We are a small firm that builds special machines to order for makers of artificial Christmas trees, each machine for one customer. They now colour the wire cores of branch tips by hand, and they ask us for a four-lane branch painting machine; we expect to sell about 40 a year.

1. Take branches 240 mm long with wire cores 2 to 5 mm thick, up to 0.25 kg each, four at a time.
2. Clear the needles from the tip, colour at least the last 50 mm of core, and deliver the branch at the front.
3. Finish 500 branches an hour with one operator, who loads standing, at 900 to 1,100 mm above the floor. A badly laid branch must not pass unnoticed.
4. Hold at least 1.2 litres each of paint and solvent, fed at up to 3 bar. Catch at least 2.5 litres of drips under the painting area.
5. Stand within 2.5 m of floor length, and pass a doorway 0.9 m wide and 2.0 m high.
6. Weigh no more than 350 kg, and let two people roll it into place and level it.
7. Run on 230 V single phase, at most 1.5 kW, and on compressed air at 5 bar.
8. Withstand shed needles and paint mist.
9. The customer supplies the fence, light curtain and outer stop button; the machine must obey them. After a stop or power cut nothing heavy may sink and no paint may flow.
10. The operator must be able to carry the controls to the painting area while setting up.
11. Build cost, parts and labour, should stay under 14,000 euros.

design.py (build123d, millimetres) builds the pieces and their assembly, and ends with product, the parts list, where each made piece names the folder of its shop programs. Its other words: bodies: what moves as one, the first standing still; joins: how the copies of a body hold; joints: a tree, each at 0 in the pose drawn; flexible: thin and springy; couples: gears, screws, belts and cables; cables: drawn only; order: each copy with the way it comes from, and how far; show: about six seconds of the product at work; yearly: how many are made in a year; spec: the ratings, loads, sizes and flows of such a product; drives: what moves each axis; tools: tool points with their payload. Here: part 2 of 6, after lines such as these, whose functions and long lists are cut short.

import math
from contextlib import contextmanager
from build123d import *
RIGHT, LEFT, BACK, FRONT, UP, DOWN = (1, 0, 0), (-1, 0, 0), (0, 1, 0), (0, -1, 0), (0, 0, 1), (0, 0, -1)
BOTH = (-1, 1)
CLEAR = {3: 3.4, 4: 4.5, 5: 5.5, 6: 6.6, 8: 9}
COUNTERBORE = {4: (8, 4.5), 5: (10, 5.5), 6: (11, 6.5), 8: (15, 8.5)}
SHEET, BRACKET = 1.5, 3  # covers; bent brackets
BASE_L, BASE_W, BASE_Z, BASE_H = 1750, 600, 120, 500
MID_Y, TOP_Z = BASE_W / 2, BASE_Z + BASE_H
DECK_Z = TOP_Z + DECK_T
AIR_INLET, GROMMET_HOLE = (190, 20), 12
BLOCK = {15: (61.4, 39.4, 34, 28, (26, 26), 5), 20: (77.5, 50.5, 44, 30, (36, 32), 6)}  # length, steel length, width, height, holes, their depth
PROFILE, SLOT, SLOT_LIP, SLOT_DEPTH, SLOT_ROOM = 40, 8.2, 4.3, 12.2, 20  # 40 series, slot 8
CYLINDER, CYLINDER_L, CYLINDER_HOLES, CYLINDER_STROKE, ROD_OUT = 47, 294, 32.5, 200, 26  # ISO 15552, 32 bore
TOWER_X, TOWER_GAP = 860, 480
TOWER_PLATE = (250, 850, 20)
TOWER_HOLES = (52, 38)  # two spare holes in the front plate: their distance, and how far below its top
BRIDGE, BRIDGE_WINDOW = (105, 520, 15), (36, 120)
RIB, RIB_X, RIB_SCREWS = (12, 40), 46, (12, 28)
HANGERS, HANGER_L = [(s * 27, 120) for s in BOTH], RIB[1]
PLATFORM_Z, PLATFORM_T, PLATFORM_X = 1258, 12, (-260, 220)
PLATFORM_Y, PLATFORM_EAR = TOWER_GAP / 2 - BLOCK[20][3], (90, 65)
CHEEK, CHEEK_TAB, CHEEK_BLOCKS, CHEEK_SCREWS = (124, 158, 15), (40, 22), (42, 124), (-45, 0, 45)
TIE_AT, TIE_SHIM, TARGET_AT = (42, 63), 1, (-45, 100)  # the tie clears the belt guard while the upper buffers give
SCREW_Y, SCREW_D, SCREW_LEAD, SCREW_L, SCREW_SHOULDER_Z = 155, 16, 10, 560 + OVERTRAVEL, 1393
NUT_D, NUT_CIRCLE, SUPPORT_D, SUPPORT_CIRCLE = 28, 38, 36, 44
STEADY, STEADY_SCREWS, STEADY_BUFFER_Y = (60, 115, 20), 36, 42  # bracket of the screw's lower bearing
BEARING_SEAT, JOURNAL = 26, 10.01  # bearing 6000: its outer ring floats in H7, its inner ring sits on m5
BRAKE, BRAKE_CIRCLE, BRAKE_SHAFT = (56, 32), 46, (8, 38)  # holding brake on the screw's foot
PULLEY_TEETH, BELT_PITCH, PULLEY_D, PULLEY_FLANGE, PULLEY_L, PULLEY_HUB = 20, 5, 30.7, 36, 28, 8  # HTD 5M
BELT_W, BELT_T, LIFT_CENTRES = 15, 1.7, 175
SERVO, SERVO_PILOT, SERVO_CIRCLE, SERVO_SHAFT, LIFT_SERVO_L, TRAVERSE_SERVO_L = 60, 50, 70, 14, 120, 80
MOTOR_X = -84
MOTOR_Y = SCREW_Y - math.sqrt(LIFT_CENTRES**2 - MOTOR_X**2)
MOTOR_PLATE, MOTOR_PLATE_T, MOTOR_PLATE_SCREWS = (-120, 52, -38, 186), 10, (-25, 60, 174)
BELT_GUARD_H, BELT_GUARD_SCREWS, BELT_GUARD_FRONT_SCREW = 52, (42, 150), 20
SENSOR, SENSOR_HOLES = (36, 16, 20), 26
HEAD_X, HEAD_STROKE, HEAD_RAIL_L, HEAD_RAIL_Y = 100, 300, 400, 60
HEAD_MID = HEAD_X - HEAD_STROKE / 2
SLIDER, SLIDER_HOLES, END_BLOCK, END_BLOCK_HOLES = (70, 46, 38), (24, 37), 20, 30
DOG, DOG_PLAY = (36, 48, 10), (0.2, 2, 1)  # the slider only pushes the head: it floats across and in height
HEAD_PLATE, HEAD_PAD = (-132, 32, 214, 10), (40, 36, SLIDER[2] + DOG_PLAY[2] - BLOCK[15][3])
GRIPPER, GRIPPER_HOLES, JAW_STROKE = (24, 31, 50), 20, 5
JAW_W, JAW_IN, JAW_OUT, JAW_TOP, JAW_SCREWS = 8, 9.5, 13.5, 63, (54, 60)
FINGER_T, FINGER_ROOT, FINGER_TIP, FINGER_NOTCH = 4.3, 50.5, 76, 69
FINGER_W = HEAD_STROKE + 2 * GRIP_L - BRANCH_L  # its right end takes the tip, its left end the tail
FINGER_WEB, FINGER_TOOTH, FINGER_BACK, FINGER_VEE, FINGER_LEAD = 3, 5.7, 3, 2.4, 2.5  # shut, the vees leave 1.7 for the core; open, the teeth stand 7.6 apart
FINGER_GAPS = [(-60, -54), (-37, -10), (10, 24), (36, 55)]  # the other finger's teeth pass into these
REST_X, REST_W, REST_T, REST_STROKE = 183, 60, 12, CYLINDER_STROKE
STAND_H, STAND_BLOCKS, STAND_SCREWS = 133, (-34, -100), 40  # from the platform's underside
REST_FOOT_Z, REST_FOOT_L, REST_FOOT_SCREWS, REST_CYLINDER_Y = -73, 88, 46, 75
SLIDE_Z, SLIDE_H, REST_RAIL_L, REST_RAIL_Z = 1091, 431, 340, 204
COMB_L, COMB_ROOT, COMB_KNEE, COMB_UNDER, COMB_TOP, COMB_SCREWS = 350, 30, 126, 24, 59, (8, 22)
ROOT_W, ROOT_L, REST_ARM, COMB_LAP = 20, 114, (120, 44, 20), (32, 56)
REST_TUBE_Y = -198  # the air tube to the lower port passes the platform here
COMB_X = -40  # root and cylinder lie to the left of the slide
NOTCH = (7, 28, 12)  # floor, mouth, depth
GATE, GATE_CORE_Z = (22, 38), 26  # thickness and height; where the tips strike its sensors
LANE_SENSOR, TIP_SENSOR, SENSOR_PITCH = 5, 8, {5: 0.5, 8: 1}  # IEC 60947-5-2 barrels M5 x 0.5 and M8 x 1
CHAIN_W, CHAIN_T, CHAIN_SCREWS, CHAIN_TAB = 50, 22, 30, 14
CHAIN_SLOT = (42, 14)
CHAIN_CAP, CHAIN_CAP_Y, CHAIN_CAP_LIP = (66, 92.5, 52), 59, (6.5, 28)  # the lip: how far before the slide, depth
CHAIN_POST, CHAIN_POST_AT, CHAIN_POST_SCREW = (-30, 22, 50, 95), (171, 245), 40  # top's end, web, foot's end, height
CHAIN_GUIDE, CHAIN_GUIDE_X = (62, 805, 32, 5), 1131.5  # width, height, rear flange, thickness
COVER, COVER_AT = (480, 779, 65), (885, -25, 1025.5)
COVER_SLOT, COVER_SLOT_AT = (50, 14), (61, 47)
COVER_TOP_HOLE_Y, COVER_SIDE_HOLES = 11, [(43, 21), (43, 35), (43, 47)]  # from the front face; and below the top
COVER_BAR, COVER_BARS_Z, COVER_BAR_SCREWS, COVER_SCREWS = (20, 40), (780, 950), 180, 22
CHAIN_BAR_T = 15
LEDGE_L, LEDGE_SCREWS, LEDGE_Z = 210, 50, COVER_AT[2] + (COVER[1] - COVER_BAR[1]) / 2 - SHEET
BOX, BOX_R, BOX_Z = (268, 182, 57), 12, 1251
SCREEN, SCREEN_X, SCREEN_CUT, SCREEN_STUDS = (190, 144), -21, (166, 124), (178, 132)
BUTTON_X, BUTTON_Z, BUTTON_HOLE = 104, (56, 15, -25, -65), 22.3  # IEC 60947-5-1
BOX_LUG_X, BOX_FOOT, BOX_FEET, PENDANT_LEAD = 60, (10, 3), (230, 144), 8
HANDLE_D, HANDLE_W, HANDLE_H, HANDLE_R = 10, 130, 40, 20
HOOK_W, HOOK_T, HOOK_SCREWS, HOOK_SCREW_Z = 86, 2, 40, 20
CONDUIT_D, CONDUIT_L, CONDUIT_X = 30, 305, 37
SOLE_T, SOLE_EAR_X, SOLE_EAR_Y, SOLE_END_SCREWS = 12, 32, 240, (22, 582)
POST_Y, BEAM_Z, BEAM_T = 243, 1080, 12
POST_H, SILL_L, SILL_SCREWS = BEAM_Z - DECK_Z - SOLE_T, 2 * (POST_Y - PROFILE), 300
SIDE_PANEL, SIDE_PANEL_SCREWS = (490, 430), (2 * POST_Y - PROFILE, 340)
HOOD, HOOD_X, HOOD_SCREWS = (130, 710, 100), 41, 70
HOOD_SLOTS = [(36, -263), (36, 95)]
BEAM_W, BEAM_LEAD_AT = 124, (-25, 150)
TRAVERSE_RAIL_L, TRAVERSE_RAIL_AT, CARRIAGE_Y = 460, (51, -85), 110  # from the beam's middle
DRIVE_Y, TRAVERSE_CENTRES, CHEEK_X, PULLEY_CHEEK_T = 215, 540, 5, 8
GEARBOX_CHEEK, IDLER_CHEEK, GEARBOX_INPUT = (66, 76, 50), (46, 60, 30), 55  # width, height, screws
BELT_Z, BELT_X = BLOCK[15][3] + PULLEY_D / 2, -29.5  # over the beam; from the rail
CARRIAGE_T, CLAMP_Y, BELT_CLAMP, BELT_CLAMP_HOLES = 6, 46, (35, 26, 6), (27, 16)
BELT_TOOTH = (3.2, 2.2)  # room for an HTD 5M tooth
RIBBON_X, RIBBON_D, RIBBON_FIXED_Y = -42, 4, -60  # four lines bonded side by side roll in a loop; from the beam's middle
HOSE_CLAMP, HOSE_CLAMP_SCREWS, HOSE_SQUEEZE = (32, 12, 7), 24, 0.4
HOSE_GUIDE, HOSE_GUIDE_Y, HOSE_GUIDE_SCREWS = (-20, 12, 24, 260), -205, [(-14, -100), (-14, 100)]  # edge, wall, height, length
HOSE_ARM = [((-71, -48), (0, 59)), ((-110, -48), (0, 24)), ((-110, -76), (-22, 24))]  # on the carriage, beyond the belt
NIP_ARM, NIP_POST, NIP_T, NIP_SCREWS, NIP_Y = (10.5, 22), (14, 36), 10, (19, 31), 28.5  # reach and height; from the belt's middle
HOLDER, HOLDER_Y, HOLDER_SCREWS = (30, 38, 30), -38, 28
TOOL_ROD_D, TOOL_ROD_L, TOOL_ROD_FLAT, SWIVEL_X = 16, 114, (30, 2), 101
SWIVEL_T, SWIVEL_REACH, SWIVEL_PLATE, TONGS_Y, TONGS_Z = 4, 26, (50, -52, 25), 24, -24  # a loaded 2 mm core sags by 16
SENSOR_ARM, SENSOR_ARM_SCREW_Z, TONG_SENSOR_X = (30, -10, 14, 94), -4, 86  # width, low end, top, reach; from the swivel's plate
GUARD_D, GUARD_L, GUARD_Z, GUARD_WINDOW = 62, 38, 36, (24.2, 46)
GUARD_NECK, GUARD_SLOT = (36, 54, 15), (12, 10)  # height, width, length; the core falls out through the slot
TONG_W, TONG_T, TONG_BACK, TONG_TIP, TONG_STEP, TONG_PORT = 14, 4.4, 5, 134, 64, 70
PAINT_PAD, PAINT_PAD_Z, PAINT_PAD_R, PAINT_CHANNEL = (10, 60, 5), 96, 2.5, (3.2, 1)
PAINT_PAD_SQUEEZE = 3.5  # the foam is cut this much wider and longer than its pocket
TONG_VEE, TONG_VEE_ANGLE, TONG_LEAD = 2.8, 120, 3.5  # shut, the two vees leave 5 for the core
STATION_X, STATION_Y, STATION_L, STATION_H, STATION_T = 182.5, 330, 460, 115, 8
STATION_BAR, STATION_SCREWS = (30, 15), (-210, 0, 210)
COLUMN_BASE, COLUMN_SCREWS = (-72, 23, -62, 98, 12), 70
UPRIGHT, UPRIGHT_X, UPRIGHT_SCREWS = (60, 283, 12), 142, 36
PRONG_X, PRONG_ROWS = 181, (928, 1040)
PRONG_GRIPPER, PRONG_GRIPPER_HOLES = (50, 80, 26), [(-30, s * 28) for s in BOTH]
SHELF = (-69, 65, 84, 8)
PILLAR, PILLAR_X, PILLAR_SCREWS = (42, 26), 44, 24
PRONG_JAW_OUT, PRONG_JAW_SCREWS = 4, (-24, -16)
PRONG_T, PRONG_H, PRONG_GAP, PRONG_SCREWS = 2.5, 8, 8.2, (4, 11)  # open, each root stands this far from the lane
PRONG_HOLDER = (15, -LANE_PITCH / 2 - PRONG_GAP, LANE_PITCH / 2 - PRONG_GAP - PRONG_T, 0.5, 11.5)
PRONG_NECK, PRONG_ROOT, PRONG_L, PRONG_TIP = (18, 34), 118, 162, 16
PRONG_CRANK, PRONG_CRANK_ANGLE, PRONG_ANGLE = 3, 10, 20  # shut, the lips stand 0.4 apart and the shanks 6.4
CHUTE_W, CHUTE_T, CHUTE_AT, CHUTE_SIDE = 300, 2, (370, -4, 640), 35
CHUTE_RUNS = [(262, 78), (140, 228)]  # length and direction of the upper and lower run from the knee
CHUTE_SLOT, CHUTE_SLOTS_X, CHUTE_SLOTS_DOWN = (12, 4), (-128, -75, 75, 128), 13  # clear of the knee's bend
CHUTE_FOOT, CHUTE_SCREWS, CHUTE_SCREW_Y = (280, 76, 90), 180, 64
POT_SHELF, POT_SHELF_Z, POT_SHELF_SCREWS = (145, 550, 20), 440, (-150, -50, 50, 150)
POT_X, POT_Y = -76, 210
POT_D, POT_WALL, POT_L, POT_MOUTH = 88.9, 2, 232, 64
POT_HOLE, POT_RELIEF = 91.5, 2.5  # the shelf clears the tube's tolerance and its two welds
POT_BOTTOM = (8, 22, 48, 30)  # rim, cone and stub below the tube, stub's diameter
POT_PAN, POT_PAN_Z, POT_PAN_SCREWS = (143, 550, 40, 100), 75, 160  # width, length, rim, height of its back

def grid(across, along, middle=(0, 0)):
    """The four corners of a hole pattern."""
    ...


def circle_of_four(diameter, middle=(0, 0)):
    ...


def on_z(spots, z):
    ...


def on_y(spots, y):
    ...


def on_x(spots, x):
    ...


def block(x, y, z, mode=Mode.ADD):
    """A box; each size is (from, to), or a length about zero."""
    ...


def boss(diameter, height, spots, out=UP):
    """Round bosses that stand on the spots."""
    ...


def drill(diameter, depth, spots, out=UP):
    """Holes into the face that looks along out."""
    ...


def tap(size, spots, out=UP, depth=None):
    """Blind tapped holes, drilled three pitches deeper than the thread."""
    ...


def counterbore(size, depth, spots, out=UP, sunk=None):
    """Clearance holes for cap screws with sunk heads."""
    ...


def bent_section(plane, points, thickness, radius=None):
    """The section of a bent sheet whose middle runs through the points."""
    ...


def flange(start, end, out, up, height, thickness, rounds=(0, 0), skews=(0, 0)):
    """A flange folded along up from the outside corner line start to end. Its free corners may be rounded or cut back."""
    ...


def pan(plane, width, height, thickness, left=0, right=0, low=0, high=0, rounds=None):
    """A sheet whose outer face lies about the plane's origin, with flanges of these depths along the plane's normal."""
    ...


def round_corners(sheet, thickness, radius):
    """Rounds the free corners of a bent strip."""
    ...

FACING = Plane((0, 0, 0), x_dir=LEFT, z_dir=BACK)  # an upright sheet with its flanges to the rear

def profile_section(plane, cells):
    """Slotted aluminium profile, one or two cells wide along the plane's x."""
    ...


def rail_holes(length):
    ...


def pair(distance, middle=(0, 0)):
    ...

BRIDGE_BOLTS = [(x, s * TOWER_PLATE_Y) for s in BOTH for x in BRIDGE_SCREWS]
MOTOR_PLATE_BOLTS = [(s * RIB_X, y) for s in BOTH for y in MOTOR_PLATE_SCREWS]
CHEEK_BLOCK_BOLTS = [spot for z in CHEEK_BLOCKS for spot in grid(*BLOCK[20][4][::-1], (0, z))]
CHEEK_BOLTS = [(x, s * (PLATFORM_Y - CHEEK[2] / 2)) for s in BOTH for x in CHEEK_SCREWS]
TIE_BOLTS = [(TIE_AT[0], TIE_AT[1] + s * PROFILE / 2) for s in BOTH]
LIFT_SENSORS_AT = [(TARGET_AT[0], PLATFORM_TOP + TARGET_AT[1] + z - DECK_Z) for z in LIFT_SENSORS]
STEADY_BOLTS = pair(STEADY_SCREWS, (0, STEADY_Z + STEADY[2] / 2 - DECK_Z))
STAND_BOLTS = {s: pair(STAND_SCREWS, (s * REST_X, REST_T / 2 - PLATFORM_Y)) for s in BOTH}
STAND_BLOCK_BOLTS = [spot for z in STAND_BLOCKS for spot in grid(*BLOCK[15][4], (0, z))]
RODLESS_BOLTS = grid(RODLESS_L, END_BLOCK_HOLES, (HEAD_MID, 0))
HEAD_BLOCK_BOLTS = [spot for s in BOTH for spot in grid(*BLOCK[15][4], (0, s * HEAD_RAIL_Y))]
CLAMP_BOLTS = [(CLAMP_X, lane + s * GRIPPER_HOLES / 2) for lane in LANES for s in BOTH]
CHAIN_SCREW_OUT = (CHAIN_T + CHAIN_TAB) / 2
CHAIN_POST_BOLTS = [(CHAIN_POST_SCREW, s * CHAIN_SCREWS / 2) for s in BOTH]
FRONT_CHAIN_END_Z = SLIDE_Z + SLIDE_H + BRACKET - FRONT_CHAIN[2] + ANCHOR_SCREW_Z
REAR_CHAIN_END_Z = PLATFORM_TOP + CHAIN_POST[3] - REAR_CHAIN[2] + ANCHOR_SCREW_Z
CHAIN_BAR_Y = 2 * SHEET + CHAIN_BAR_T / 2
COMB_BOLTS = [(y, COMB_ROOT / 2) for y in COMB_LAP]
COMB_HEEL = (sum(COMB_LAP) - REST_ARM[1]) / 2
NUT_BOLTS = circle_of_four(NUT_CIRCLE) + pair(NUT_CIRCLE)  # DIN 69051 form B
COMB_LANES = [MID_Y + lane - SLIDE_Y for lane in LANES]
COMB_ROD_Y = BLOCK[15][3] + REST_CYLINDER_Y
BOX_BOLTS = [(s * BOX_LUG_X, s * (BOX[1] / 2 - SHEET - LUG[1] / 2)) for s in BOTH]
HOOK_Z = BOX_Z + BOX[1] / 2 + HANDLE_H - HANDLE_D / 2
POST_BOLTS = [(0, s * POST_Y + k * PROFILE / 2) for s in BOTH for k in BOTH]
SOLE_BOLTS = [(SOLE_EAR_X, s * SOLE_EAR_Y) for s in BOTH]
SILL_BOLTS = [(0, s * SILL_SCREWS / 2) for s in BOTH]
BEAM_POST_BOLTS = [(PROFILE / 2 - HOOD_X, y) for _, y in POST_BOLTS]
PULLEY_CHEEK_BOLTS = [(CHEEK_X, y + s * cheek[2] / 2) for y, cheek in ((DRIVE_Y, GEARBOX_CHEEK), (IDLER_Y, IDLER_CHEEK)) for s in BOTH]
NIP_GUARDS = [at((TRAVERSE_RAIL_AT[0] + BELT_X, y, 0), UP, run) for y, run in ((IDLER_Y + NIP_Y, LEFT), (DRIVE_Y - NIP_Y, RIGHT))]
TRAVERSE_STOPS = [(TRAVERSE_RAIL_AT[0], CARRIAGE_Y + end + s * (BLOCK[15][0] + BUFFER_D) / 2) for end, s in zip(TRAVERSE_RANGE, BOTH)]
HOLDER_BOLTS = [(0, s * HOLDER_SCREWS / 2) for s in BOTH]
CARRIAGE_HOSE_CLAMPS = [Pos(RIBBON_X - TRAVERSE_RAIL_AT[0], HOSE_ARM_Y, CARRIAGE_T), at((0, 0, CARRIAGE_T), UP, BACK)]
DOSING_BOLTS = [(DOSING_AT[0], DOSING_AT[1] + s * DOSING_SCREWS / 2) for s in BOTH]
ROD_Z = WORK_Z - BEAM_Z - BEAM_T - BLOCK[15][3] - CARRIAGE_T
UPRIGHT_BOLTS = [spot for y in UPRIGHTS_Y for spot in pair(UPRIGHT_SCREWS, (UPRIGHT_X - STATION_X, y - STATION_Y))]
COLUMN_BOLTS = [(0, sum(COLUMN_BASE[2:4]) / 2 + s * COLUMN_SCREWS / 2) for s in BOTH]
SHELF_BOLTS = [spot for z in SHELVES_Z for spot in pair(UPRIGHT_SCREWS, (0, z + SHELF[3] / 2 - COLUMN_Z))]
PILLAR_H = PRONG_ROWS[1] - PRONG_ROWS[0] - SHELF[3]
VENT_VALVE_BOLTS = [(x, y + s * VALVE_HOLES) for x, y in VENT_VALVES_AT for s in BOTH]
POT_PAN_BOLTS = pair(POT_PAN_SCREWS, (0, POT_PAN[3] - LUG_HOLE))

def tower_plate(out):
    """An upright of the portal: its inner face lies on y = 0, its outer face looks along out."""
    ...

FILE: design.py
def make_front_tower_plate():
    thick = TOWER_PLATE[2]
    with BuildPart() as plate:
        tower_plate(FRONT)
        drill(6, thick, [(s * COVER_BAR_SCREWS / 2, -thick, z - DECK_Z) for s in BOTH for z in (*COVER_BARS_Z, LEDGE_Z)], FRONT)
        drill(CLEAR[6], thick, on_y(pair(TOWER_HOLES[0], (0, TOWER_PLATE[1] - TOWER_HOLES[1])), -thick), FRONT)
    return plate.part


def make_rear_tower_plate():
    thick = TOWER_PLATE[2]
    with BuildPart() as plate:
        tower_plate(BACK)
        counterbore(6, thick, on_y(STEADY_BOLTS, thick), BACK)
        drill(CLEAR[4], thick, on_y([spot for sensor in LIFT_SENSORS_AT for spot in pair(SENSOR_HOLES, sensor)], thick), BACK)
    return plate.part


def make_bridge():
    width, length, thick = BRIDGE
    with BuildPart() as bridge:
        with BuildSketch():
            Rectangle(width, length)
            RectangleRounded(*BRIDGE_WINDOW, 7, mode=Mode.SUBTRACT)
        extrude(amount=thick)
        counterbore(8, thick, on_z(BRIDGE_BOLTS, thick))
        counterbore(6, thick, on_z(HANGERS, thick))
        drill(11, thick, [(0, HANGERS[0][1], thick), (0, SCREW_Y, thick)])
        drill(5, thick, on_z(grid(44, 150) + grid(62, 380), thick))
    return bridge.part


def make_bridge_rib():
    thick, height = RIB
    with BuildPart() as rib:
        block(thick, TOWER_GAP, (-height, 0))
        for s in BOTH:
            tap(6, [(0, s * TOWER_GAP / 2, -z) for z in RIB_SCREWS], (0, s, 0))
        tap(6, [(0, y, -height) for y in MOTOR_PLATE_SCREWS], DOWN)
    return rib.part


def make_motor_plate():
    thick, motor = MOTOR_PLATE_T, (MOTOR_X, MOTOR_Y)
    with BuildPart() as plate:
        block(MOTOR_PLATE[:2], MOTOR_PLATE[2:], (0, thick))
        with BuildSketch():  # the motor slides in slots to tighten the belt
            with Locations(motor):
                SlotCenterToCenter(5, SERVO_PILOT + 0.5, rotation=90)
            with Locations(*circle_of_four(SERVO_CIRCLE, motor)):
                SlotCenterToCenter(5, CLEAR[4], rotation=90)
        extrude(amount=thick, mode=Mode.SUBTRACT)
        drill(SUPPORT_D, thick, [(0, SCREW_Y, thick)])
        drill(4, thick, on_z(circle_of_four(SUPPORT_CIRCLE, (0, SCREW_Y)), thick))
        drill(CLEAR[6], thick, on_z(MOTOR_PLATE_BOLTS + HANGERS, thick))
        for x, out in zip(MOTOR_PLATE[:2], (LEFT, RIGHT)):
            tap(4, [(x, y, thick / 2) for y in BELT_GUARD_SCREWS], out)
        tap(4, [(BELT_GUARD_FRONT_SCREW, MOTOR_PLATE[2], thick / 2)], FRONT)
    return plate.part


def make_belt_guard():  # it slides in from the left, with a slot for the ball screw
    x0, x1, y0, y1 = MOTOR_PLATE
    floor = Plane(((x0 + x1 - SHEET) / 2, (y0 + y1) / 2, MOTOR_PLATE_T - BELT_GUARD_H))
    with BuildPart() as guard:
        pan(floor, x1 - x0 + SHEET, y1 - y0 + 2 * SHEET, SHEET, left=BELT_GUARD_H, low=BELT_GUARD_H, high=BELT_GUARD_H)
        with BuildSketch(Plane.XY.offset(floor.origin.Z)), Locations((x1, SCREW_Y)):
            SlotCenterToCenter(2 * x1, SCREW_D + 4)
        extrude(amount=SHEET, mode=Mode.SUBTRACT)
        drill(CLEAR[4], SHEET, [(x0, y, MOTOR_PLATE_T / 2) for y in BELT_GUARD_SCREWS], RIGHT)
        drill(CLEAR[4], SHEET, [(BELT_GUARD_FRONT_SCREW, y0, MOTOR_PLATE_T / 2)], BACK)
    return guard.part


def make_belt_guard_side():  # its lip closes the guard's slot
    _, x1, y0, y1 = MOTOR_PLATE
    x, z = x1 + SHEET / 2, MOTOR_PLATE_T - BELT_GUARD_H - 1.5 * SHEET
    with BuildPart() as side:
        extrude(bent_section(Plane.XZ.offset(-y0), [(x, MOTOR_PLATE_T), (x, z), (SCREW_D / 2 + 3, z)], SHEET), amount=y1 - y0, dir=BACK)
        drill(CLEAR[4], SHEET, [(x1, y, MOTOR_PLATE_T / 2) for y in BELT_GUARD_SCREWS], LEFT)
    return side.part


def make_screw_steady():
    width, length, thick = STEADY
    back = TOWER_GAP / 2 - SCREW_Y
    with BuildPart() as steady:
        block(width, (back - length, back), (0, thick))
        fillet(steady.edges().filter_by(Axis.Z).group_by(Axis.Y)[0], 15)
        drill(BEARING_SEAT, 9, [(0, 0, thick)])
        drill(22, thick, [(0, 0, thick)])
        drill(6, thick, [(0, STEADY_BUFFER_Y, thick)])
        drill(4, thick, on_z(circle_of_four(BRAKE_CIRCLE), thick))
        tap(6, on_y(pair(STEADY_SCREWS, (0, thick / 2)), back), BACK)
    return steady.part


def make_platform():
    thick, (left, right) = PLATFORM_T, PLATFORM_X
    with BuildPart() as platform:
        with BuildSketch() as outline:
            with Locations((right, PLATFORM_Y)):
                Rectangle(right - left, 2 * PLATFORM_Y, align=Align.MAX)
                Rectangle(*PLATFORM_EAR, align=(Align.MAX, Align.MIN))
            fillet(outline.vertices().sort_by_distance((right - PLATFORM_EAR[0], PLATFORM_Y, 0))[0], 10)
            with Locations(*pair(2 * REST_X, (COMB_X, REST_CYLINDER_Y - PLATFORM_Y))):
                RectangleRounded(CYLINDER + 7, CYLINDER + 7, 7, mode=Mode.SUBTRACT)
            with Locations(*pair(250, (0, 145))):  # air tubes pass here
                RectangleRounded(110, 70, 15, mode=Mode.SUBTRACT)
        extrude(amount=thick)
        drill(9, thick, on_z(pair(2 * REST_X, (COMB_X, REST_TUBE_Y)), thick))
        drill(NUT_D + 0.5, thick, [(0, SCREW_Y, thick)])
        drill(5, thick, [(x, SCREW_Y + y, thick) for x, y in NUT_BOLTS])
        counterbore(6, thick, on_z(CHEEK_BOLTS, 0), DOWN)
        drill(CLEAR[6], thick, on_z(STAND_BOLTS[-1] + STAND_BOLTS[1], thick))
        drill(CLEAR[5], thick, on_z(RODLESS_BOLTS, thick))
        drill(4, thick, [(HEAD_MID + x, s * HEAD_RAIL_Y, thick) for s in BOTH for x in rail_holes(HEAD_RAIL_L)])
        drill(6, thick, [(CHAIN_POST_AT[0] + x, CHAIN_POST_AT[1] + y, thick) for x, y in CHAIN_POST_BOLTS])
    return platform.part


def make_lift_cheek():
    width, height, thick = CHEEK
    with BuildPart() as cheek:
        with BuildSketch(Plane.XZ) as outline:
            Rectangle(width, height, align=(Align.CENTER, Align.MIN))
            Rectangle(CHEEK_TAB[0], height + CHEEK_TAB[1], align=(Align.CENTER, Align.MIN))
            fillet(outline.vertices().sort_by_distance((0, height, 0))[:2], 8)
        extrude(amount=thick / 2, both=True)
        drill(CLEAR[5], thick, on_y(CHEEK_BLOCK_BOLTS, thick / 2), BACK)
        drill(CLEAR[8], thick, on_y(TIE_BOLTS, thick / 2), BACK)
        drill(8, thick, on_y([TARGET_AT], thick / 2), BACK)  # a steel screw head here trips the sensors
        tap(6, [(x, 0, 0) for x in CHEEK_SCREWS], DOWN)
        tap(6, [(0, 0, height + CHEEK_TAB[1])])
    return cheek.part


def tapped_profile(length):
    with BuildPart() as profile:
        extrude(profile_section(Plane.XY, 2), amount=length)
        drill(8, 22, on_z(pair(PROFILE), length))
        drill(8, 22, on_z(pair(PROFILE), 0), DOWN)
    return profile.part


def make_lift_tie():
    return tapped_profile(2 * (PLATFORM_Y - CHEEK[2]) - TIE_SHIM)


def make_chain_post():
    top_end, web, foot_end, height = CHAIN_POST
    line = [(top_end, height - BRACKET / 2), (web, height - BRACKET / 2), (web, BRACKET / 2), (foot_end, BRACKET / 2)]
    with BuildPart() as post:
        extrude(bent_section(Plane.XZ, line, BRACKET), amount=CHAIN_W / 2 + 4, both=True)
        with BuildSketch(Plane.XY.offset(height)):
            SlotOverall(*CHAIN_SLOT, rotation=90)
        extrude(amount=-BRACKET, mode=Mode.SUBTRACT)
        drill(CLEAR[4], BRACKET, [(-CHAIN_SCREW_OUT, s * CHAIN_SCREWS / 2, height) for s in BOTH])
        drill(CLEAR[6], BRACKET, on_z(CHAIN_POST_BOLTS, BRACKET))
    return post.part


def make_chain_guide():
    width, height, side, thick = CHAIN_GUIDE
    with BuildPart() as guide:
        extrude(bent_section(Plane.XY, [(0, -width / 2), (0, width / 2), (-side, width / 2)], thick), amount=height)
        drill(4, thick, on_x(pair(CHAIN_SCREWS, (0, REAR_CHAIN_END_Z - DECK_Z)), thick / 2), RIGHT)  # for the chain's fixed end
    return guide.part


# ================================================================ Transfer head


def make_head_plate():
    x0, x1, length, thick = HEAD_PLATE
    with BuildPart() as plate:
        block((x0, x1), length, (0, thick))
        fillet(plate.edges().filter_by(Axis.Z), 5)
        with BuildSketch():
            RectangleRounded(DOG[0] + DOG_PLAY[0], DOG[1] + DOG_PLAY[1], 4.5)
        extrude(amount=thick, mode=Mode.SUBTRACT)
        drill(CLEAR[4], thick, on_z(HEAD_BLOCK_BOLTS, thick))
        counterbore(4, thick, on_z(CLAMP_BOLTS, thick))
    return plate.part


def make_head_pad():
    with BuildPart() as pad:
        block(*HEAD_PAD[:2], (0, HEAD_PAD[2]))
        drill(CLEAR[4], HEAD_PAD[2], on_z(grid(*BLOCK[15][4]), HEAD_PAD[2]))
    return pad.part


def make_slider_dog():
    """It is screwed to the slider and lies loose in the head plate's window."""
    with BuildPart() as dog:
        block(*DOG[:2], (-DOG[2], 0))
        fillet(dog.edges().filter_by(Axis.Z), 5)
        drill(CLEAR[4], DOG[2], on_z(grid(*SLIDER_HOLES), 0))
    return dog.part


def make_clamp_finger():
    """Built on its seat against the jaw. The teeth of two fingers interleave, and their square vees keep the branch level."""
    height, notch = FINGER_TIP - FINGER_ROOT, FINGER_NOTCH - FINGER_ROOT
    with BuildPart() as finger:
        block(FINGER_W, (-FINGER_TOOTH, FINGER_BACK), (0, height))
        chamfer(finger.edges().filter_by(Axis.X).group_by(Axis.Z)[-1].sort_by(Axis.Y)[0], FINGER_LEAD)
        with BuildSketch(Plane.YZ), Locations((-FINGER_TOOTH, notch)):
            Polygon((0, -FINGER_VEE), (FINGER_VEE, 0), (0, FINGER_VEE), align=None)
        extrude(amount=FINGER_W / 2, both=True, mode=Mode.SUBTRACT)
        for gap in FINGER_GAPS:
            block(gap, (-FINGER_TOOTH, -FINGER_WEB), (0, height), Mode.SUBTRACT)
        block(JAW_W + 0.2, (0, FINGER_BACK), (0, height), Mode.SUBTRACT)
        drill(3, FINGER_TOOTH, [(0, 0, z - FINGER_ROOT) for z in JAW_SCREWS], BACK)
        block((FINGER_GAPS[1][1], FINGER_GAPS[2][0]), (-FINGER_TOOTH, -FINGER_T), (0, height), Mode.SUBTRACT)
    return finger.part


# ================================================================ Rests


def make_rest_stand():
    with BuildPart() as stand:
        block(REST_W, (0, REST_T), (-STAND_H, 0))
        counterbore(4, REST_T, on_y(STAND_BLOCK_BOLTS, REST_T), BACK)
        drill(CLEAR[5], REST_T, on_y(pair(REST_FOOT_SCREWS, (0, REST_FOOT_Z + REST_T / 2)), REST_T), BACK)
        tap(6, on_z(pair(STAND_SCREWS, (0, REST_T / 2)), 0))
    return stand.part


def make_rest_foot():
    axis = (COMB_X, REST_CYLINDER_Y - REST_T)
    with BuildPart() as foot:
        block((COMB_X - REST_W / 2, REST_W / 2), (0, REST_FOOT_L), (0, REST_T))
        chamfer(foot.edges().filter_by(Axis.Z).group_by(Axis.Y)[-1].sort_by(Axis.X)[-1], 45)
        drill(30.5, REST_T, [(*axis, REST_T)])
        drill(CLEAR[6], REST_T, on_z(grid(CYLINDER_HOLES, CYLINDER_HOLES, axis), REST_T))
        tap(5, on_y(pair(REST_FOOT_SCREWS, (0, REST_T / 2)), 0), FRONT)
    return foot.part


def make_rest_slide():
    with BuildPart() as slide:
        block(REST_W, (-REST_T, 0), (0, SLIDE_H))
        block((COMB_X - ROOT_W / 2, 0), (-REST_T, 0), (0, COMB_ROOT))
        fillet(slide.edges().filter_by(Axis.Y).sort_by_distance((-REST_W / 2, 0, COMB_ROOT))[0], 8)
        drill(4, REST_T, [(0, 0, REST_RAIL_Z + z) for z in rail_holes(REST_RAIL_L)], BACK)
        drill(CLEAR[5], REST_T, [(COMB_X, 0, z) for z in COMB_SCREWS], BACK)
        tap(5, on_z(pair(CHAIN_SCREWS, (0, -REST_T / 2)), SLIDE_H))
    return slide.part


def make_rest_root():
    with BuildPart() as root:
        block(ROOT_W, (0, ROOT_L), (0, COMB_ROOT))
        tap(5, [(0, 0, z) for z in COMB_SCREWS], FRONT)
        drill(CLEAR[5], ROOT_W, on_x(COMB_BOLTS, ROOT_W / 2), RIGHT)
        drill(CLEAR[8], COMB_ROOT, [(0, COMB_ROD_Y, 0)], DOWN)
    return root.part


def make_rest_arm():
    length, width, height = REST_ARM
    with BuildPart() as arm:
        with Locations((0, sum(COMB_LAP) / 2, COMB_ROOT / 2)):
            Box(length, width, height)
        for s in BOTH:
            tap(5, on_x(COMB_BOLTS, s * length / 2), (s, 0, 0))
    return arm.part


def make_rest_comb():
    (floor, mouth, depth), heel = NOTCH, COMB_HEEL
    with BuildPart() as comb:
        with BuildSketch(Plane.YZ) as outline:
            Polygon((heel, 0), (COMB_KNEE - 10, 0), (COMB_KNEE + 10, COMB_UNDER), (COMB_L, COMB_UNDER), (COMB_L, COMB_TOP), (COMB_KNEE, COMB_TOP),
                    (COMB_KNEE - 5, COMB_ROOT), (heel, COMB_ROOT), align=None)
            with Locations(*[(y, COMB_TOP) for y in COMB_LANES]):
                Polygon((-floor / 2, -depth), (floor / 2, -depth), (mouth / 2, 0), (-mouth / 2, 0), align=None, mode=Mode.SUBTRACT)
            corners = [(COMB_KNEE - 5, COMB_ROOT), (COMB_KNEE + 10, COMB_UNDER)] + [spot for y in COMB_LANES for spot in pair(floor, (y, COMB_TOP - depth))]
            fillet([outline.vertices().sort_by_distance((y, z, 0))[0] for y, z in corners], 4.5)
        extrude(amount=REST_T / 2, both=True)
        drill(CLEAR[5], REST_T, on_x(COMB_BOLTS, REST_T / 2), RIGHT)
        drill(LANE_SENSOR, COMB_TOP - COMB_UNDER, [(0, y, COMB_UNDER) for y in COMB_LANES], DOWN)
    return comb.part


def make_tip_gate():
    """The feed stroke pushes the four tips against it: a branch may be laid 45 to 100 beyond its trough."""
    thick, height = GATE
    with BuildPart() as gate:
        block((-thick, 0), (COMB_HEEL, COMB_L), (0, height))
        drill(CLEAR[5], thick, on_x(COMB_BOLTS, 0), RIGHT)
        drill(TIP_SENSOR, thick, [(0, y, GATE_CORE_Z) for y in COMB_LANES], RIGHT)
    return gate.part


def make_chain_bracket():
    (width, length, skirt), (ahead, lip) = CHAIN_CAP, CHAIN_CAP_LIP
    with BuildPart() as bracket:
        pan(Plane(((width - REST_W) / 2, length / 2 - ahead, BRACKET), RIGHT, DOWN), width, length, BRACKET, right=skirt, high=lip)
        drill(CLEAR[5], BRACKET, [(REST_W / 2 - 8, -ahead, BRACKET + 8 - lip)], FRONT)
        with BuildSketch(), Locations((0, CHAIN_CAP_Y)):
            SlotOverall(CHAIN_SCREWS, CHAIN_SLOT[1])
        extrude(amount=BRACKET, mode=Mode.SUBTRACT)
        drill(CLEAR[5], BRACKET, on_z(pair(CHAIN_SCREWS, (0, REST_T / 2)), BRACKET))
        drill(CLEAR[4], BRACKET, on_z(pair(CHAIN_SCREWS, (0, CHAIN_CAP_Y + CHAIN_SCREW_OUT)), BRACKET))
    return bracket.part


# ================================================================ Tower cover and operator box


def make_cover_bar():
    length, (thick, height) = COVER[0] - 2 * SHEET, COVER_BAR
    with BuildPart() as bar:
        block(length, (-thick, 0), height)
        drill(CLEAR[6], thick, on_y(pair(COVER_BAR_SCREWS, (TOWER_X - COVER_AT[0], 0)), 0), BACK)
        for s in BOTH:
            tap(4, [(s * length / 2, -thick / 2, k * COVER_SCREWS / 2) for k in BOTH], (s, 0, 0))
    return bar.part


def make_chain_bar():  # it takes the fixed ends of the two front chains
    length = COVER[0] - 2 * SHEET
    with BuildPart() as bar:
        block(length, CHAIN_BAR_T, COVER_BAR[1])
        for chain in pair(2 * REST_X, (TOWER_X - COVER_AT[0], 0)):
            tap(4, on_y(pair(CHAIN_SCREWS, chain), CHAIN_BAR_T / 2), BACK)
        for s in BOTH:
            tap(4, [(s * length / 2, 0, k * COVER_SCREWS / 2) for k in BOTH], (s, 0, 0))
    return bar.part


def make_cover_ledge():
    thick, height = COVER_BAR
    with BuildPart() as ledge:
        block(LEDGE_L, (-thick, 0), height)
        drill(CLEAR[6], thick, on_y(pair(COVER_BAR_SCREWS), 0), BACK)
        tap(4, on_z(pair(LEDGE_SCREWS, (0, -thick / 2)), height / 2))
    return ledge.part


def make_tower_cover():
    width, height, depth = COVER
    with BuildPart() as cover:
        pan(FACING, width, height, SHEET, left=depth, right=depth, high=depth - 0.5)
        with BuildSketch(Plane.XY.offset(height / 2)):
            with Locations(COVER_SLOT_AT):
                SlotOverall(*COVER_SLOT)
            with Locations(*pair(2 * REST_X, (TOWER_X - COVER_AT[0], depth))):  # the two front chains rise here
                RectangleRounded(CHAIN_W + 6, 90, 3)
        extrude(amount=-SHEET, mode=Mode.SUBTRACT)
        drill(CLEAR[4], width, [(width / 2, depth - COVER_BAR[0] / 2, z + k * COVER_SCREWS / 2 - COVER_AT[2]) for z in COVER_BARS_Z for k in BOTH], RIGHT)
        drill(CLEAR[4], width, [(width / 2, CHAIN_BAR_Y, FRONT_CHAIN_END_Z + k * COVER_SCREWS / 2 - COVER_AT[2]) for k in BOTH], RIGHT)
        drill(CLEAR[4], SHEET, on_z(pair(LEDGE_SCREWS, (TOWER_X - COVER_AT[0], depth - COVER_BAR[0] / 2)), height / 2))
        drill(CLEAR[4], SHEET, on_y(pair(HOOK_SCREWS, (0, HOOK_Z + HOOK_SCREW_Z - COVER_AT[2])), 0), FRONT)
        drill(CLEAR[4], SHEET, on_z(pair(2 * REST_X, (TOWER_X - COVER_AT[0], COVER_TOP_HOLE_Y)), height / 2))
        drill(CLEAR[4], width, [(width / 2, y, height / 2 - down) for y, down in COVER_SIDE_HOLES], RIGHT)
    return cover.part


def box_shell():
    """Half of the operator box's rim, above z = 0."""
    x, z = (BOX[0] - SHEET) / 2, (BOX[1] - SHEET) / 2
    extrude(bent_section(Plane.XZ, [(-x, 0), (-x, z), (x, z), (x, 0)], SHEET, BOX_R - SHEET), amount=BOX[2] / 2, both=True)


def make_box_top():
    with BuildPart() as shell:
        box_shell()
        drill(CLEAR[5], SHEET, on_z(pair(HANDLE_W), BOX[1] / 2))
    return shell.part


def make_box_bottom():
    with BuildPart() as shell:
        box_shell()
        drill(GROMMET_HOLE, SHEET, [(CONDUIT_X, 0, BOX[1] / 2)])
    return shell.part


def make_box_front():
    with BuildPart() as plate:
        with BuildSketch(Plane.XZ):
            RectangleRounded(*BOX[:2], BOX_R)
            with Locations((SCREEN_X, 0)):
                RectangleRounded(*SCREEN_CUT, 1, mode=Mode.SUBTRACT)
        extrude(amount=SHEET)
        drill(CLEAR[4], SHEET, on_y(grid(*SCREEN_STUDS, (SCREEN_X, 0)), 0), BACK)
        drill(BUTTON_HOLE, SHEET, [(BUTTON_X, 0, z) for z in BUTTON_Z], BACK)
    return plate.part


def make_box_back():
    with BuildPart() as plate:
        with BuildSketch(Plane.XZ):
            RectangleRounded(*BOX[:2], BOX_R)
        extrude(amount=SHEET)
        drill(CLEAR[5], SHEET, on_y(BOX_BOLTS, 0), BACK)
    return plate.part


def make_conduit():  # the pendant's lead leaves through it
    with BuildPart() as tube:
        boss(CONDUIT_D, CONDUIT_L, [(0, 0, 0)])
        drill(CONDUIT_D - 2 * SHEET, CONDUIT_L, [(0, 0, CONDUIT_L)])
    return tube.part


def make_handle():
    half = HANDLE_W / 2
    with BuildPart() as handle:
        with BuildLine(Plane.XZ):
            FilletPolyline((-half, 0), (-half, HANDLE_H), (half, HANDLE_H), (half, 0), radius=HANDLE_R)
        with BuildSketch(), Locations((-half, 0)):
            Circle(HANDLE_D / 2)
        sweep()
        tap(5, on_z(pair(HANDLE_W), 0), DOWN, 10)
    return handle.part

def make_hook():
    reach, floor = BOX_FOOT[1] + SHEET + (BOX[2] + HANDLE_D) / 2 + 3, -HOOK_T / 2
    with BuildPart() as hook:
        extrude(bent_section(Plane.YZ, [(floor, HOOK_SCREW_Z + 8), (floor, floor), (-reach, floor), (-reach, 14)], HOOK_T), amount=HOOK_W / 2, both=True)
        drill(CLEAR[4], HOOK_T, on_y(pair(HOOK_SCREWS, (0, HOOK_SCREW_Z)), 0), BACK)
    return hook.part


# ================================================================ Traverse


def make_sole_plate():
    with BuildPart() as sole:
        with BuildSketch() as outline:
            Rectangle(PROFILE, BASE_W)
            with Locations(*[(x - 12, y) for x, y in SOLE_BOLTS]):
                SlotCenterToCenter(24, 24)
            fillet([v for v in outline.vertices() if abs(v.X - PROFILE / 2) < 0.01 and abs(v.Y) < MID_Y - 1], 7)
        extrude(amount=SOLE_T)
        counterbore(8, SOLE_T, on_z(POST_BOLTS, 0), DOWN)
        counterbore(6, SOLE_T, on_z(SILL_BOLTS, 0), DOWN)
        drill(CLEAR[5], SOLE_T, on_z(grid(*SOLE_END_SCREWS), SOLE_T))
        drill(CLEAR[8], SOLE_T, on_z(SOLE_BOLTS, SOLE_T))
    return sole.part


def make_station_post():
    return tapped_profile(POST_H)


def make_sill():
    with BuildPart() as sill:
        extrude(profile_section(Plane.XY, 1), amount=SILL_L)
    return sill.part


def make_side_panel():
    with BuildPart() as panel:
        block((-SHEET, 0), *SIDE_PANEL)
        fillet(panel.edges().filter_by(Axis.X), 4)
        drill(CLEAR[6], SHEET, on_x(grid(*SIDE_PANEL_SCREWS), 0), RIGHT)
    return panel.part


def make_traverse_beam():
    length, (rail_x, rail_y) = HOOD[1] - 2 * SHEET, TRAVERSE_RAIL_AT
    with BuildPart() as beam:
        with BuildSketch():
            Rectangle(BEAM_W, length)
            with Locations(BEAM_LEAD_AT):
                RectangleRounded(36, 50, 8, mode=Mode.SUBTRACT)  # leads and hoses
        extrude(amount=-BEAM_T)
        drill(CLEAR[8], BEAM_T, on_z(BEAM_POST_BOLTS, 0))
        drill(4, BEAM_T, [(rail_x, rail_y + y, 0) for y in rail_holes(TRAVERSE_RAIL_L)])
        drill(6, BEAM_T, on_z(TRAVERSE_STOPS, 0))
        drill(4, BEAM_T, [(RIBBON_X + x, HOSE_GUIDE_Y + y, 0) for x, y in HOSE_GUIDE_SCREWS])
        drill(3, BEAM_T, on_z(pair(HOSE_CLAMP_SCREWS, (RIBBON_X, RIBBON_FIXED_Y)), 0))
        counterbore(4, BEAM_T, on_z(PULLEY_CHEEK_BOLTS, -BEAM_T), DOWN)
        counterbore(4, BEAM_T, [(guard * Pos(x, 0, -BEAM_T)).position for guard in NIP_GUARDS for x in NIP_SCREWS], DOWN)
        for s in BOTH:
            tap(4, on_y(pair(HOOD_SCREWS, (0, -BEAM_T / 2)), s * length / 2), (0, s, 0))
    return beam.part


def make_nip_guard():  # its arm fills the room between the belt's runs, so that no finger is drawn onto the pulley
    reach, height = NIP_ARM
    low, high = BELT_Z - height / 2, BELT_Z + height / 2
    with BuildPart() as guard:
        with BuildSketch(Plane.XZ) as outline:
            Polygon((NIP_POST[0], 0), (NIP_POST[1], 0), (NIP_POST[1], high), (-reach, high), (-reach, low), (NIP_POST[0], low), align=None)
            fillet(outline.vertices().sort_by_distance((NIP_POST[0], low, 0))[0], 7)
        extrude(amount=NIP_T / 2, both=True)
        drill(COUNTERBORE[4][0], NIP_T, [(TRAVERSE_RAIL_AT[0] + BELT_X - CHEEK_X, NIP_T / 2, BELT_Z)], BACK)  # for the idler's jack screw
        tap(4, [(x, 0, 0) for x in NIP_SCREWS], DOWN)
    return guard.part


def make_hood():
    width, length, height = HOOD
    with BuildPart() as hood:
        pan(Plane((0, 0, height), RIGHT, DOWN), width, length, SHEET, left=height, low=height, high=height, rounds={"low": (0, 15), "high": (0, 15)})
        with BuildSketch(Plane.XY.offset(height)), Locations(*HOOD_SLOTS), Locations(*pair(SENSOR_HOLES)):
            SlotOverall(24, CLEAR[4], rotation=90)
        extrude(amount=-SHEET, mode=Mode.SUBTRACT)
        drill(CLEAR[4], length, on_y(pair(HOOD_SCREWS, (0, BEAM_T / 2)), length / 2), BACK)
    return hood.part


def pulley_cheek(width, height, screws):
    block(PULLEY_CHEEK_T, width, (0, height))
    tap(4, [(0, s * screws / 2, 0) for s in BOTH], DOWN)


def make_gearbox_cheek():
    face = PULLEY_CHEEK_T / 2
    with BuildPart() as cheek:
        pulley_cheek(*GEARBOX_CHEEK)
        drill(SERVO_PILOT, PULLEY_CHEEK_T, [(face, 0, BELT_Z)], RIGHT)
        drill(CLEAR[4], PULLEY_CHEEK_T, on_x(circle_of_four(SERVO_CIRCLE, (0, BELT_Z)), face), RIGHT)
    return cheek.part


def make_idler_cheek():
    """A jack screw pushes the idler's stud along its slot to tighten the belt."""
    with BuildPart() as cheek:
        pulley_cheek(*IDLER_CHEEK)
        with BuildSketch(Plane.YZ), Locations((0, BELT_Z)):
            SlotCenterToCenter(8, 8.5)
        extrude(amount=PULLEY_CHEEK_T, both=True, mode=Mode.SUBTRACT)
        drill(4, IDLER_CHEEK[0] / 2, [(0, IDLER_CHEEK[0] / 2, BELT_Z)], BACK)
    return cheek.part


def make_carriage():
    half, clamp_half = BLOCK[15][2] / 2 + 1, BELT_CLAMP[1] / 2
    (link_x, _), (_, arm_y), (tab_x, _) = HOSE_ARM
    inner_corners = [(-half, CLAMP_Y - clamp_half), (link_x[1], CLAMP_Y - clamp_half), (link_x[0], arm_y[1]), (tab_x[1], arm_y[0])]
    with BuildPart() as carriage:
        block(2 * half, (HOLDER_Y - HOLDER[1] / 2, CLAMP_Y + clamp_half), (0, CARRIAGE_T))
        block((link_x[0], 0), (CLAMP_Y - clamp_half, CLAMP_Y + clamp_half), (0, CARRIAGE_T))
        for x, y in HOSE_ARM:
            block(x, y, (0, CARRIAGE_T))
        fillet([carriage.edges().filter_by(Axis.Z).sort_by_distance(corner)[0] for corner in on_z(inner_corners, 0)], 7)
        with BuildSketch(), Locations((BELT_X, CLAMP_Y)), GridLocations(1, BELT_PITCH, 1, 5):  # the clamp holds five belt teeth in these grooves
            SlotCenterToCenter(BELT_W + 1, BELT_TOOTH[0])
        extrude(amount=BELT_TOOTH[1], mode=Mode.SUBTRACT)
        drill(CLEAR[4], CARRIAGE_T, on_z(grid(*BLOCK[15][4]), CARRIAGE_T))
        drill(CLEAR[3], CARRIAGE_T, on_z(grid(*BELT_CLAMP_HOLES, (BELT_X, CLAMP_Y)), CARRIAGE_T))
        drill(4, CARRIAGE_T, [(x, HOLDER_Y + y, CARRIAGE_T) for x, y in HOLDER_BOLTS])
        drill(3, CARRIAGE_T, on_z(DOSING_BOLTS, CARRIAGE_T))
        drill(3, CARRIAGE_T, [(clamp * Pos(*spot)).position for clamp in CARRIAGE_HOSE_CLAMPS for spot in pair(HOSE_CLAMP_SCREWS)])
    return carriage.part


def make_belt_clamp():
    width, length, thick = BELT_CLAMP
    with BuildPart() as clamp:
        block(width, length, (-thick, 0))
        block(BELT_W + 1, length, (-BELT_T, 0), Mode.SUBTRACT)
        drill(3, thick, on_z(grid(*BELT_CLAMP_HOLES), 0))
    return clamp.part


def make_hose_clamp():
    length, width, height = HOSE_CLAMP
    with BuildPart() as clamp:
        block(length, width, (0, height))
        block(4 * RIBBON_D + HOSE_SQUEEZE, width, (0, RIBBON_D - HOSE_SQUEEZE), Mode.SUBTRACT)
        drill(CLEAR[3], height, on_z(pair(HOSE_CLAMP_SCREWS), height))
    return clamp.part


def make_hose_guide():  # the ribbon rolls on it, between its wall and the hood's, 48 from the belt
    edge, wall, height, length = HOSE_GUIDE
    with BuildPart() as guide:
        extrude(bent_section(Plane.XZ, [(edge, SHEET / 2), (wall, SHEET / 2), (wall, height)], SHEET), amount=length / 2, both=True)
        round_corners(guide, SHEET, 4)
        drill(CLEAR[4], SHEET, on_z(HOSE_GUIDE_SCREWS, SHEET))
    return guide.part


def make_rod_holder():
    length, width, height = HOLDER
    with BuildPart() as holder:
        block(length, width, (0, height))
        drill(TOOL_ROD_D + 0.1, length, [(length / 2, 0, ROD_Z)], RIGHT)
        counterbore(4, height, on_z(HOLDER_BOLTS, height), sunk=6)
        drill(6, height - ROD_Z, [(0, 0, height)])
    return holder.part


def make_tool_rod():
    radius, (flat_length, flat_depth) = TOOL_ROD_D / 2, TOOL_ROD_FLAT
    with BuildPart() as rod:
        boss(TOOL_ROD_D, TOOL_ROD_L, [(0, 0, 0)], RIGHT)
        block((TOOL_ROD_L - flat_length, TOOL_ROD_L), (-radius, flat_depth - radius), TOOL_ROD_D, Mode.SUBTRACT)
        drill(6, TOOL_ROD_D, [(SWIVEL_X, -radius, 0)], FRONT)
    return rod.part


def make_tool_swivel():
    """An ear on the rod's flat, bent round into the plate that carries the tongs."""
    width, low, high = SWIVEL_PLATE
    middle, root, nose = SWIVEL_T / 2, SWIVEL_REACH - 11, 16
    line = [(root, -middle), (SWIVEL_REACH - middle, -middle), (SWIVEL_REACH - middle, width - SWIVEL_T)]
    with BuildPart() as swivel:
        extrude(bent_section(Plane.XY, line, SWIVEL_T, 5), amount=high, both=True)
        with BuildSketch(Plane.XZ) as ear:
            Polygon((root, -high), (root, high), (-nose, 10), (-nose, -10), align=None)
            fillet(ear.vertices().group_by(Axis.X)[0], 12)
        extrude(amount=SWIVEL_T)
        block((SWIVEL_REACH - SWIVEL_T, SWIVEL_REACH), (6, width - SWIVEL_T), (low, 0))
        drill(CLEAR[6], SWIVEL_T, [(0, 0, 0)], BACK)
        drill(CLEAR[4], SWIVEL_T, on_x([spot for z in (TONGS_Z, SENSOR_ARM_SCREW_Z) for spot in pair(GRIPPER_HOLES, (TONGS_Y, z))], SWIVEL_REACH), RIGHT)
    return swivel.part


def make_sensor_arm():
    """It reaches over the splash guard and holds a light sensor that looks down between the open tongs."""
    width, low, high, reach = SENSOR_ARM
    middle = SWIVEL_T / 2
    with BuildPart() as arm:
        extrude(bent_section(Plane.XZ, [(middle, low), (middle, high - middle), (reach, high - middle)], SWIVEL_T, 5), amount=width / 2, both=True)
        drill(4, SWIVEL_T, on_x(pair(GRIPPER_HOLES, (0, SENSOR_ARM_SCREW_Z)), 0), LEFT)
        drill(LANE_SENSOR, SWIVEL_T, [(TONG_SENSOR_X, 0, high)])
    return arm.part


def make_splash_guard():
    height, width, neck = GUARD_NECK
    with BuildPart() as guard:
        with BuildSketch():
            Circle(GUARD_D / 2)
            Rectangle(2 * GUARD_D, width, mode=Mode.INTERSECT)
            RectangleRounded(*GUARD_WINDOW, 5.5, mode=Mode.SUBTRACT)
        extrude(amount=GUARD_L)
        for s in BOTH:
            block((s * height / 2, s * GUARD_D), GUARD_D, (0, neck), Mode.SUBTRACT)
        block(2 * GUARD_D, GUARD_SLOT[0], (GUARD_L - GUARD_SLOT[1], GUARD_L), Mode.SUBTRACT)
        drill(4, height, [(height / 2, 0, 6)], RIGHT)
    return guard.part


def make_tong_finger():
    """Two fingers shut rim to rim on any core, which sinks into their pads. Paint runs from the port along a channel behind the pad."""
    length, port, middle = TONG_TIP - FINGER_ROOT, TONG_PORT - FINGER_ROOT, PAINT_PAD_Z - FINGER_ROOT
    mouth, flank = middle + PAINT_PAD[1] / 2, TONG_VEE * math.tan(math.radians(TONG_VEE_ANGLE / 2))
    with BuildPart() as finger:
        block(TONG_W, (-TONG_T, 0), (0, length))
        block(TONG_W, (0, TONG_BACK), (TONG_STEP - FINGER_ROOT, length))
        chamfer(finger.edges().filter_by(Axis.X).group_by(Axis.Z)[-1].sort_by(Axis.Y)[0], TONG_LEAD)
        with BuildSketch(Plane.XZ.offset(TONG_T)), Locations((0, middle)):
            RectangleRounded(*PAINT_PAD[:2], PAINT_PAD_R)
        extrude(amount=-PAINT_PAD[2], mode=Mode.SUBTRACT)
        with BuildSketch(Plane.XZ.offset(TONG_T - PAINT_PAD[2])), Locations((0, middle)):
            SlotCenterToCenter(2 * (middle - port), PAINT_CHANNEL[0], rotation=90)
        extrude(amount=-PAINT_CHANNEL[1], mode=Mode.SUBTRACT)
        with BuildSketch(Plane.XY.offset(length)), Locations((0, -TONG_T)):  # the vee at the mouth centres the core and carries the branch
            Polygon((-flank, 0), (flank, 0), (0, TONG_VEE), align=None)
        extrude(amount=mouth - PAINT_PAD_R - length, mode=Mode.SUBTRACT)
        drill(3, TONG_T, [(0, 0, z - FINGER_ROOT) for z in JAW_SCREWS], BACK)
        drill(5, TONG_BACK, [(0, TONG_BACK, port)], BACK)
    return finger.part


def make_paint_pad():  # open-cell foam that bears the solvent, held by its squeeze in the pocket
    width, length, thick = PAINT_PAD
    with BuildPart() as pad:
        with BuildSketch():
            RectangleRounded(width + PAINT_PAD_SQUEEZE, length + PAINT_PAD_SQUEEZE, PAINT_PAD_R + PAINT_PAD_SQUEEZE / 2)
        extrude(amount=thick)
    return pad.part


# ================================================================ Prong column and chute


def make_station_side():
    with BuildPart() as side:
        with BuildSketch(Plane.YZ):
            Rectangle(STATION_L, STATION_H, align=(Align.CENTER, Align.MIN))
            with Locations(*pair(STATION_L / 2 - 10, (0, 52))):
                RectangleRounded(170, 46, 12, mode=Mode.SUBTRACT)
        extrude(amount=STATION_T / 2, both=True)
        drill(CLEAR[5], STATION_T, [(STATION_T / 2, y, STATION_H - STATION_BAR[1] / 2) for y in STATION_SCREWS], RIGHT)
        tap(4, [(0, y, 0) for y in STATION_SCREWS], DOWN)
    return side.part


def make_station_bar():
    width, thick = STATION_BAR
    with BuildPart() as bar:
        block(width, STATION_L, (-thick, 0))
        drill(5, width, [(width / 2, y, -thick / 2) for y in STATION_SCREWS], RIGHT)
        drill(6, thick, on_z(COLUMN_BOLTS, 0))
    return bar.part


def make_column_base():
    thick = COLUMN_BASE[4]
    with BuildPart() as base:
        block(COLUMN_BASE[:2], COLUMN_BASE[2:4], (0, thick))
        counterbore(6, thick, on_z(UPRIGHT_BOLTS, 0), DOWN)
        drill(CLEAR[6], thick, on_z(COLUMN_BOLTS, thick))
    return base.part


def make_upright():
    width, height, thick = UPRIGHT
    with BuildPart() as upright:
        block(width, thick, (0, height))
        tap(6, on_z(pair(UPRIGHT_SCREWS), 0), DOWN)
        drill(CLEAR[4], thick, on_y(SHELF_BOLTS, thick / 2), BACK)
    return upright.part


def make_prong_shelf():
    x0, x1, width, thick = SHELF
    with BuildPart() as shelf:
        block((x0, x1), width, (0, thick))
        chamfer(shelf.edges().filter_by(Axis.Z).group_by(Axis.X)[-1], 15)
        drill(4, thick, on_z(PRONG_GRIPPER_HOLES, thick))
        drill(CLEAR[4], thick, on_z(pair(PILLAR_SCREWS, (PILLAR_X, 0)), thick))
        tap(4, on_y(pair(UPRIGHT_SCREWS, (UPRIGHT_X - PRONG_X, thick / 2)), width / 2), BACK)
    return shelf.part


def make_shelf_pillar():
    length, width = PILLAR
    with BuildPart() as pillar:
        block(length, width, (0, PILLAR_H))
        with BuildSketch(Plane.XZ.offset(width / 2)), Locations((3, PILLAR_H / 2)):
            RectangleRounded(28, 46, 4)
            with GridLocations(1, 76, 1, 2):
                RectangleRounded(28, 16, 4)
        extrude(amount=-7, mode=Mode.SUBTRACT)
        tap(4, on_z(pair(PILLAR_SCREWS), 0), DOWN)
        tap(4, on_z(pair(PILLAR_SCREWS), PILLAR_H))
    return pillar.part


def make_prong_holder():
    thick, y0, y1, z0, z1 = PRONG_HOLDER
    with BuildPart() as holder:
        block((0, thick), (y0, y1), (z0, z1))
        drill(CLEAR[3], thick, [(thick, y, (z0 + z1) / 2) for y in PRONG_JAW_SCREWS], RIGHT)
        for y, out in ((y0, FRONT), (y1, BACK)):
            tap(3, [(x, y, (z0 + z1) / 2) for x in PRONG_SCREWS], out)
    return holder.part


def prong_line():
    """The prong's middle from above: its shank, a crank toward the lane, the lip that bears on the core and a flared tip."""
    crank, flare = math.radians(PRONG_CRANK_ANGLE), math.radians(PRONG_ANGLE)
    return [(0, 0), (PRONG_ROOT, 0), (PRONG_ROOT + PRONG_CRANK / math.tan(crank), PRONG_CRANK), (PRONG_L, PRONG_CRANK),
            (PRONG_L + PRONG_TIP * math.cos(flare), PRONG_CRANK - PRONG_TIP * math.sin(flare))]


def make_prong():
    """A blade on edge. The core wedges two shut blades apart, and their flat faces leave it no way out above or below."""
    (start, end), (low, high), half = PRONG_NECK, PRONG_HOLDER[3:], PRONG_H / 2
    with BuildPart() as prong:
        extrude(bent_section(Plane.XY, prong_line(), PRONG_T), amount=2 * high, both=True)
        with BuildSketch(Plane.XZ):
            Polygon((0, low), (start, low), (start + low + half, -half), (2 * PRONG_L, -half), (2 * PRONG_L, half), (end, half), (start, high), (0, high), align=None)
        extrude(amount=PRONG_TIP, both=True, mode=Mode.INTERSECT)
        drill(CLEAR[3], PRONG_T, [(x, PRONG_T / 2, (low + high) / 2) for x in PRONG_SCREWS], BACK)
    return prong.part


def chute_ends():
    return [Vector(length, 0).rotate(Axis.Z, angle) for length, angle in CHUTE_RUNS]


def make_chute():
    upper, lower = chute_ends()
    with BuildPart() as chute:
        extrude(bent_section(Plane.YZ, [upper, (0, 0), lower], CHUTE_T), amount=CHUTE_W / 2 - 2 * CHUTE_T, both=True)
        for end, turn in ((upper, 90), (lower, -90)):
            along = Vector(0, end.X, end.Y)
            inward = along.normalized().rotate(Axis.X, turn)
            for s in BOTH:
                knee = Vector(s * CHUTE_W / 2, 0, 0) - inward * CHUTE_T / 2
                flange(knee + along.normalized() * CHUTE_T, knee + along, (s, 0, 0), inward, CHUTE_SIDE, CHUTE_T, rounds=(0, 25), skews=(8.5, 0))
        run = Vector(0, lower.X, lower.Y).normalized()
        with BuildSketch(Plane(run * CHUTE_SLOTS_DOWN, x_dir=RIGHT, z_dir=run.rotate(Axis.X, -90))), Locations(*[(x, 0) for x in CHUTE_SLOTS_X]):
            SlotOverall(*CHUTE_SLOT)
        extrude(amount=CHUTE_T, both=True, mode=Mode.SUBTRACT)
    return chute.part


def make_chute_foot():
    width, reach, height = CHUTE_FOOT
    along = chute_ends()[0].normalized()
    behind, floor = along.rotate(Axis.Z, -90) * (CHUTE_T + BRACKET) / 2, DECK_Z - CHUTE_AT[2] + BRACKET / 2
    heel = behind + along * (floor - behind.Y) / along.Y
    with BuildPart() as foot:
        extrude(bent_section(Plane.YZ, [heel + along * height, heel, (reach, floor)], BRACKET), amount=width / 2, both=True)
        drill(CLEAR[6], BRACKET, on_z(pair(CHUTE_SCREWS, (0, CHUTE_SCREW_Y)), floor + BRACKET / 2))
    return foot.part


# ================================================================ Pots


def make_pot_shelf():
    width, length, thick = POT_SHELF
    with BuildPart() as shelf:
        block((-width, 0), length, (-thick, 0))
        fillet(shelf.edges().filter_by(Axis.Z).group_by(Axis.X)[0], 45)
        with Locations(*[(POT_X, s * POT_Y, 0) for s in BOTH]):
            CounterSinkHole(POT_HOLE / 2, POT_HOLE / 2 + POT_RELIEF, counter_sink_angle=90)
        drill(4, thick, on_z(VENT_VALVE_BOLTS, 0))
        drill(22, thick, [(-22, s * (length / 2 - 20), 0) for s in BOTH])  # hoses
        drill(8, width + POT_X, [(-width, s * POT_Y, -thick / 2) for s in BOTH], LEFT)
        tap(8, [(0, y, -thick / 2) for y in POT_SHELF_SCREWS], RIGHT)
    return shelf.part


def make_pot_pan():
    """It hangs by its high back under both pots and holds what is in both."""
    width, length, rim, back = POT_PAN
    near, far, floor = -SHEET / 2, SHEET / 2 - width, SHEET / 2
    with BuildPart() as tray:
        extrude(bent_section(Plane.XZ, [(near, back), (near, floor), (far, floor), (far, rim)], SHEET), amount=length / 2, both=True)
        drill(CLEAR[5], SHEET, on_x(POT_PAN_BOLTS, 0), RIGHT)
    return tray.part


def make_pan_end():
    with BuildPart() as end:
        block((-POT_PAN[0], 0), SHEET, (0, POT_PAN[2]))
    return end.part


def make_pot_tube():
    with BuildPart() as tube:
        boss(POT_D, POT_L, [(0, 0, 0)])
        drill(POT_D - 2 * POT_WALL, POT_L, [(0, 0, POT_L)])
    return tube.part


def pot_bottom_outline():
    rim, cone, stub, stub_d = POT_BOTTOM
    return [(stub_d / 2 - 1, -stub), (stub_d / 2, 1 - stub), (stub_d / 2, -cone), (POT_D / 2, -rim), (POT_D / 2, 0)]
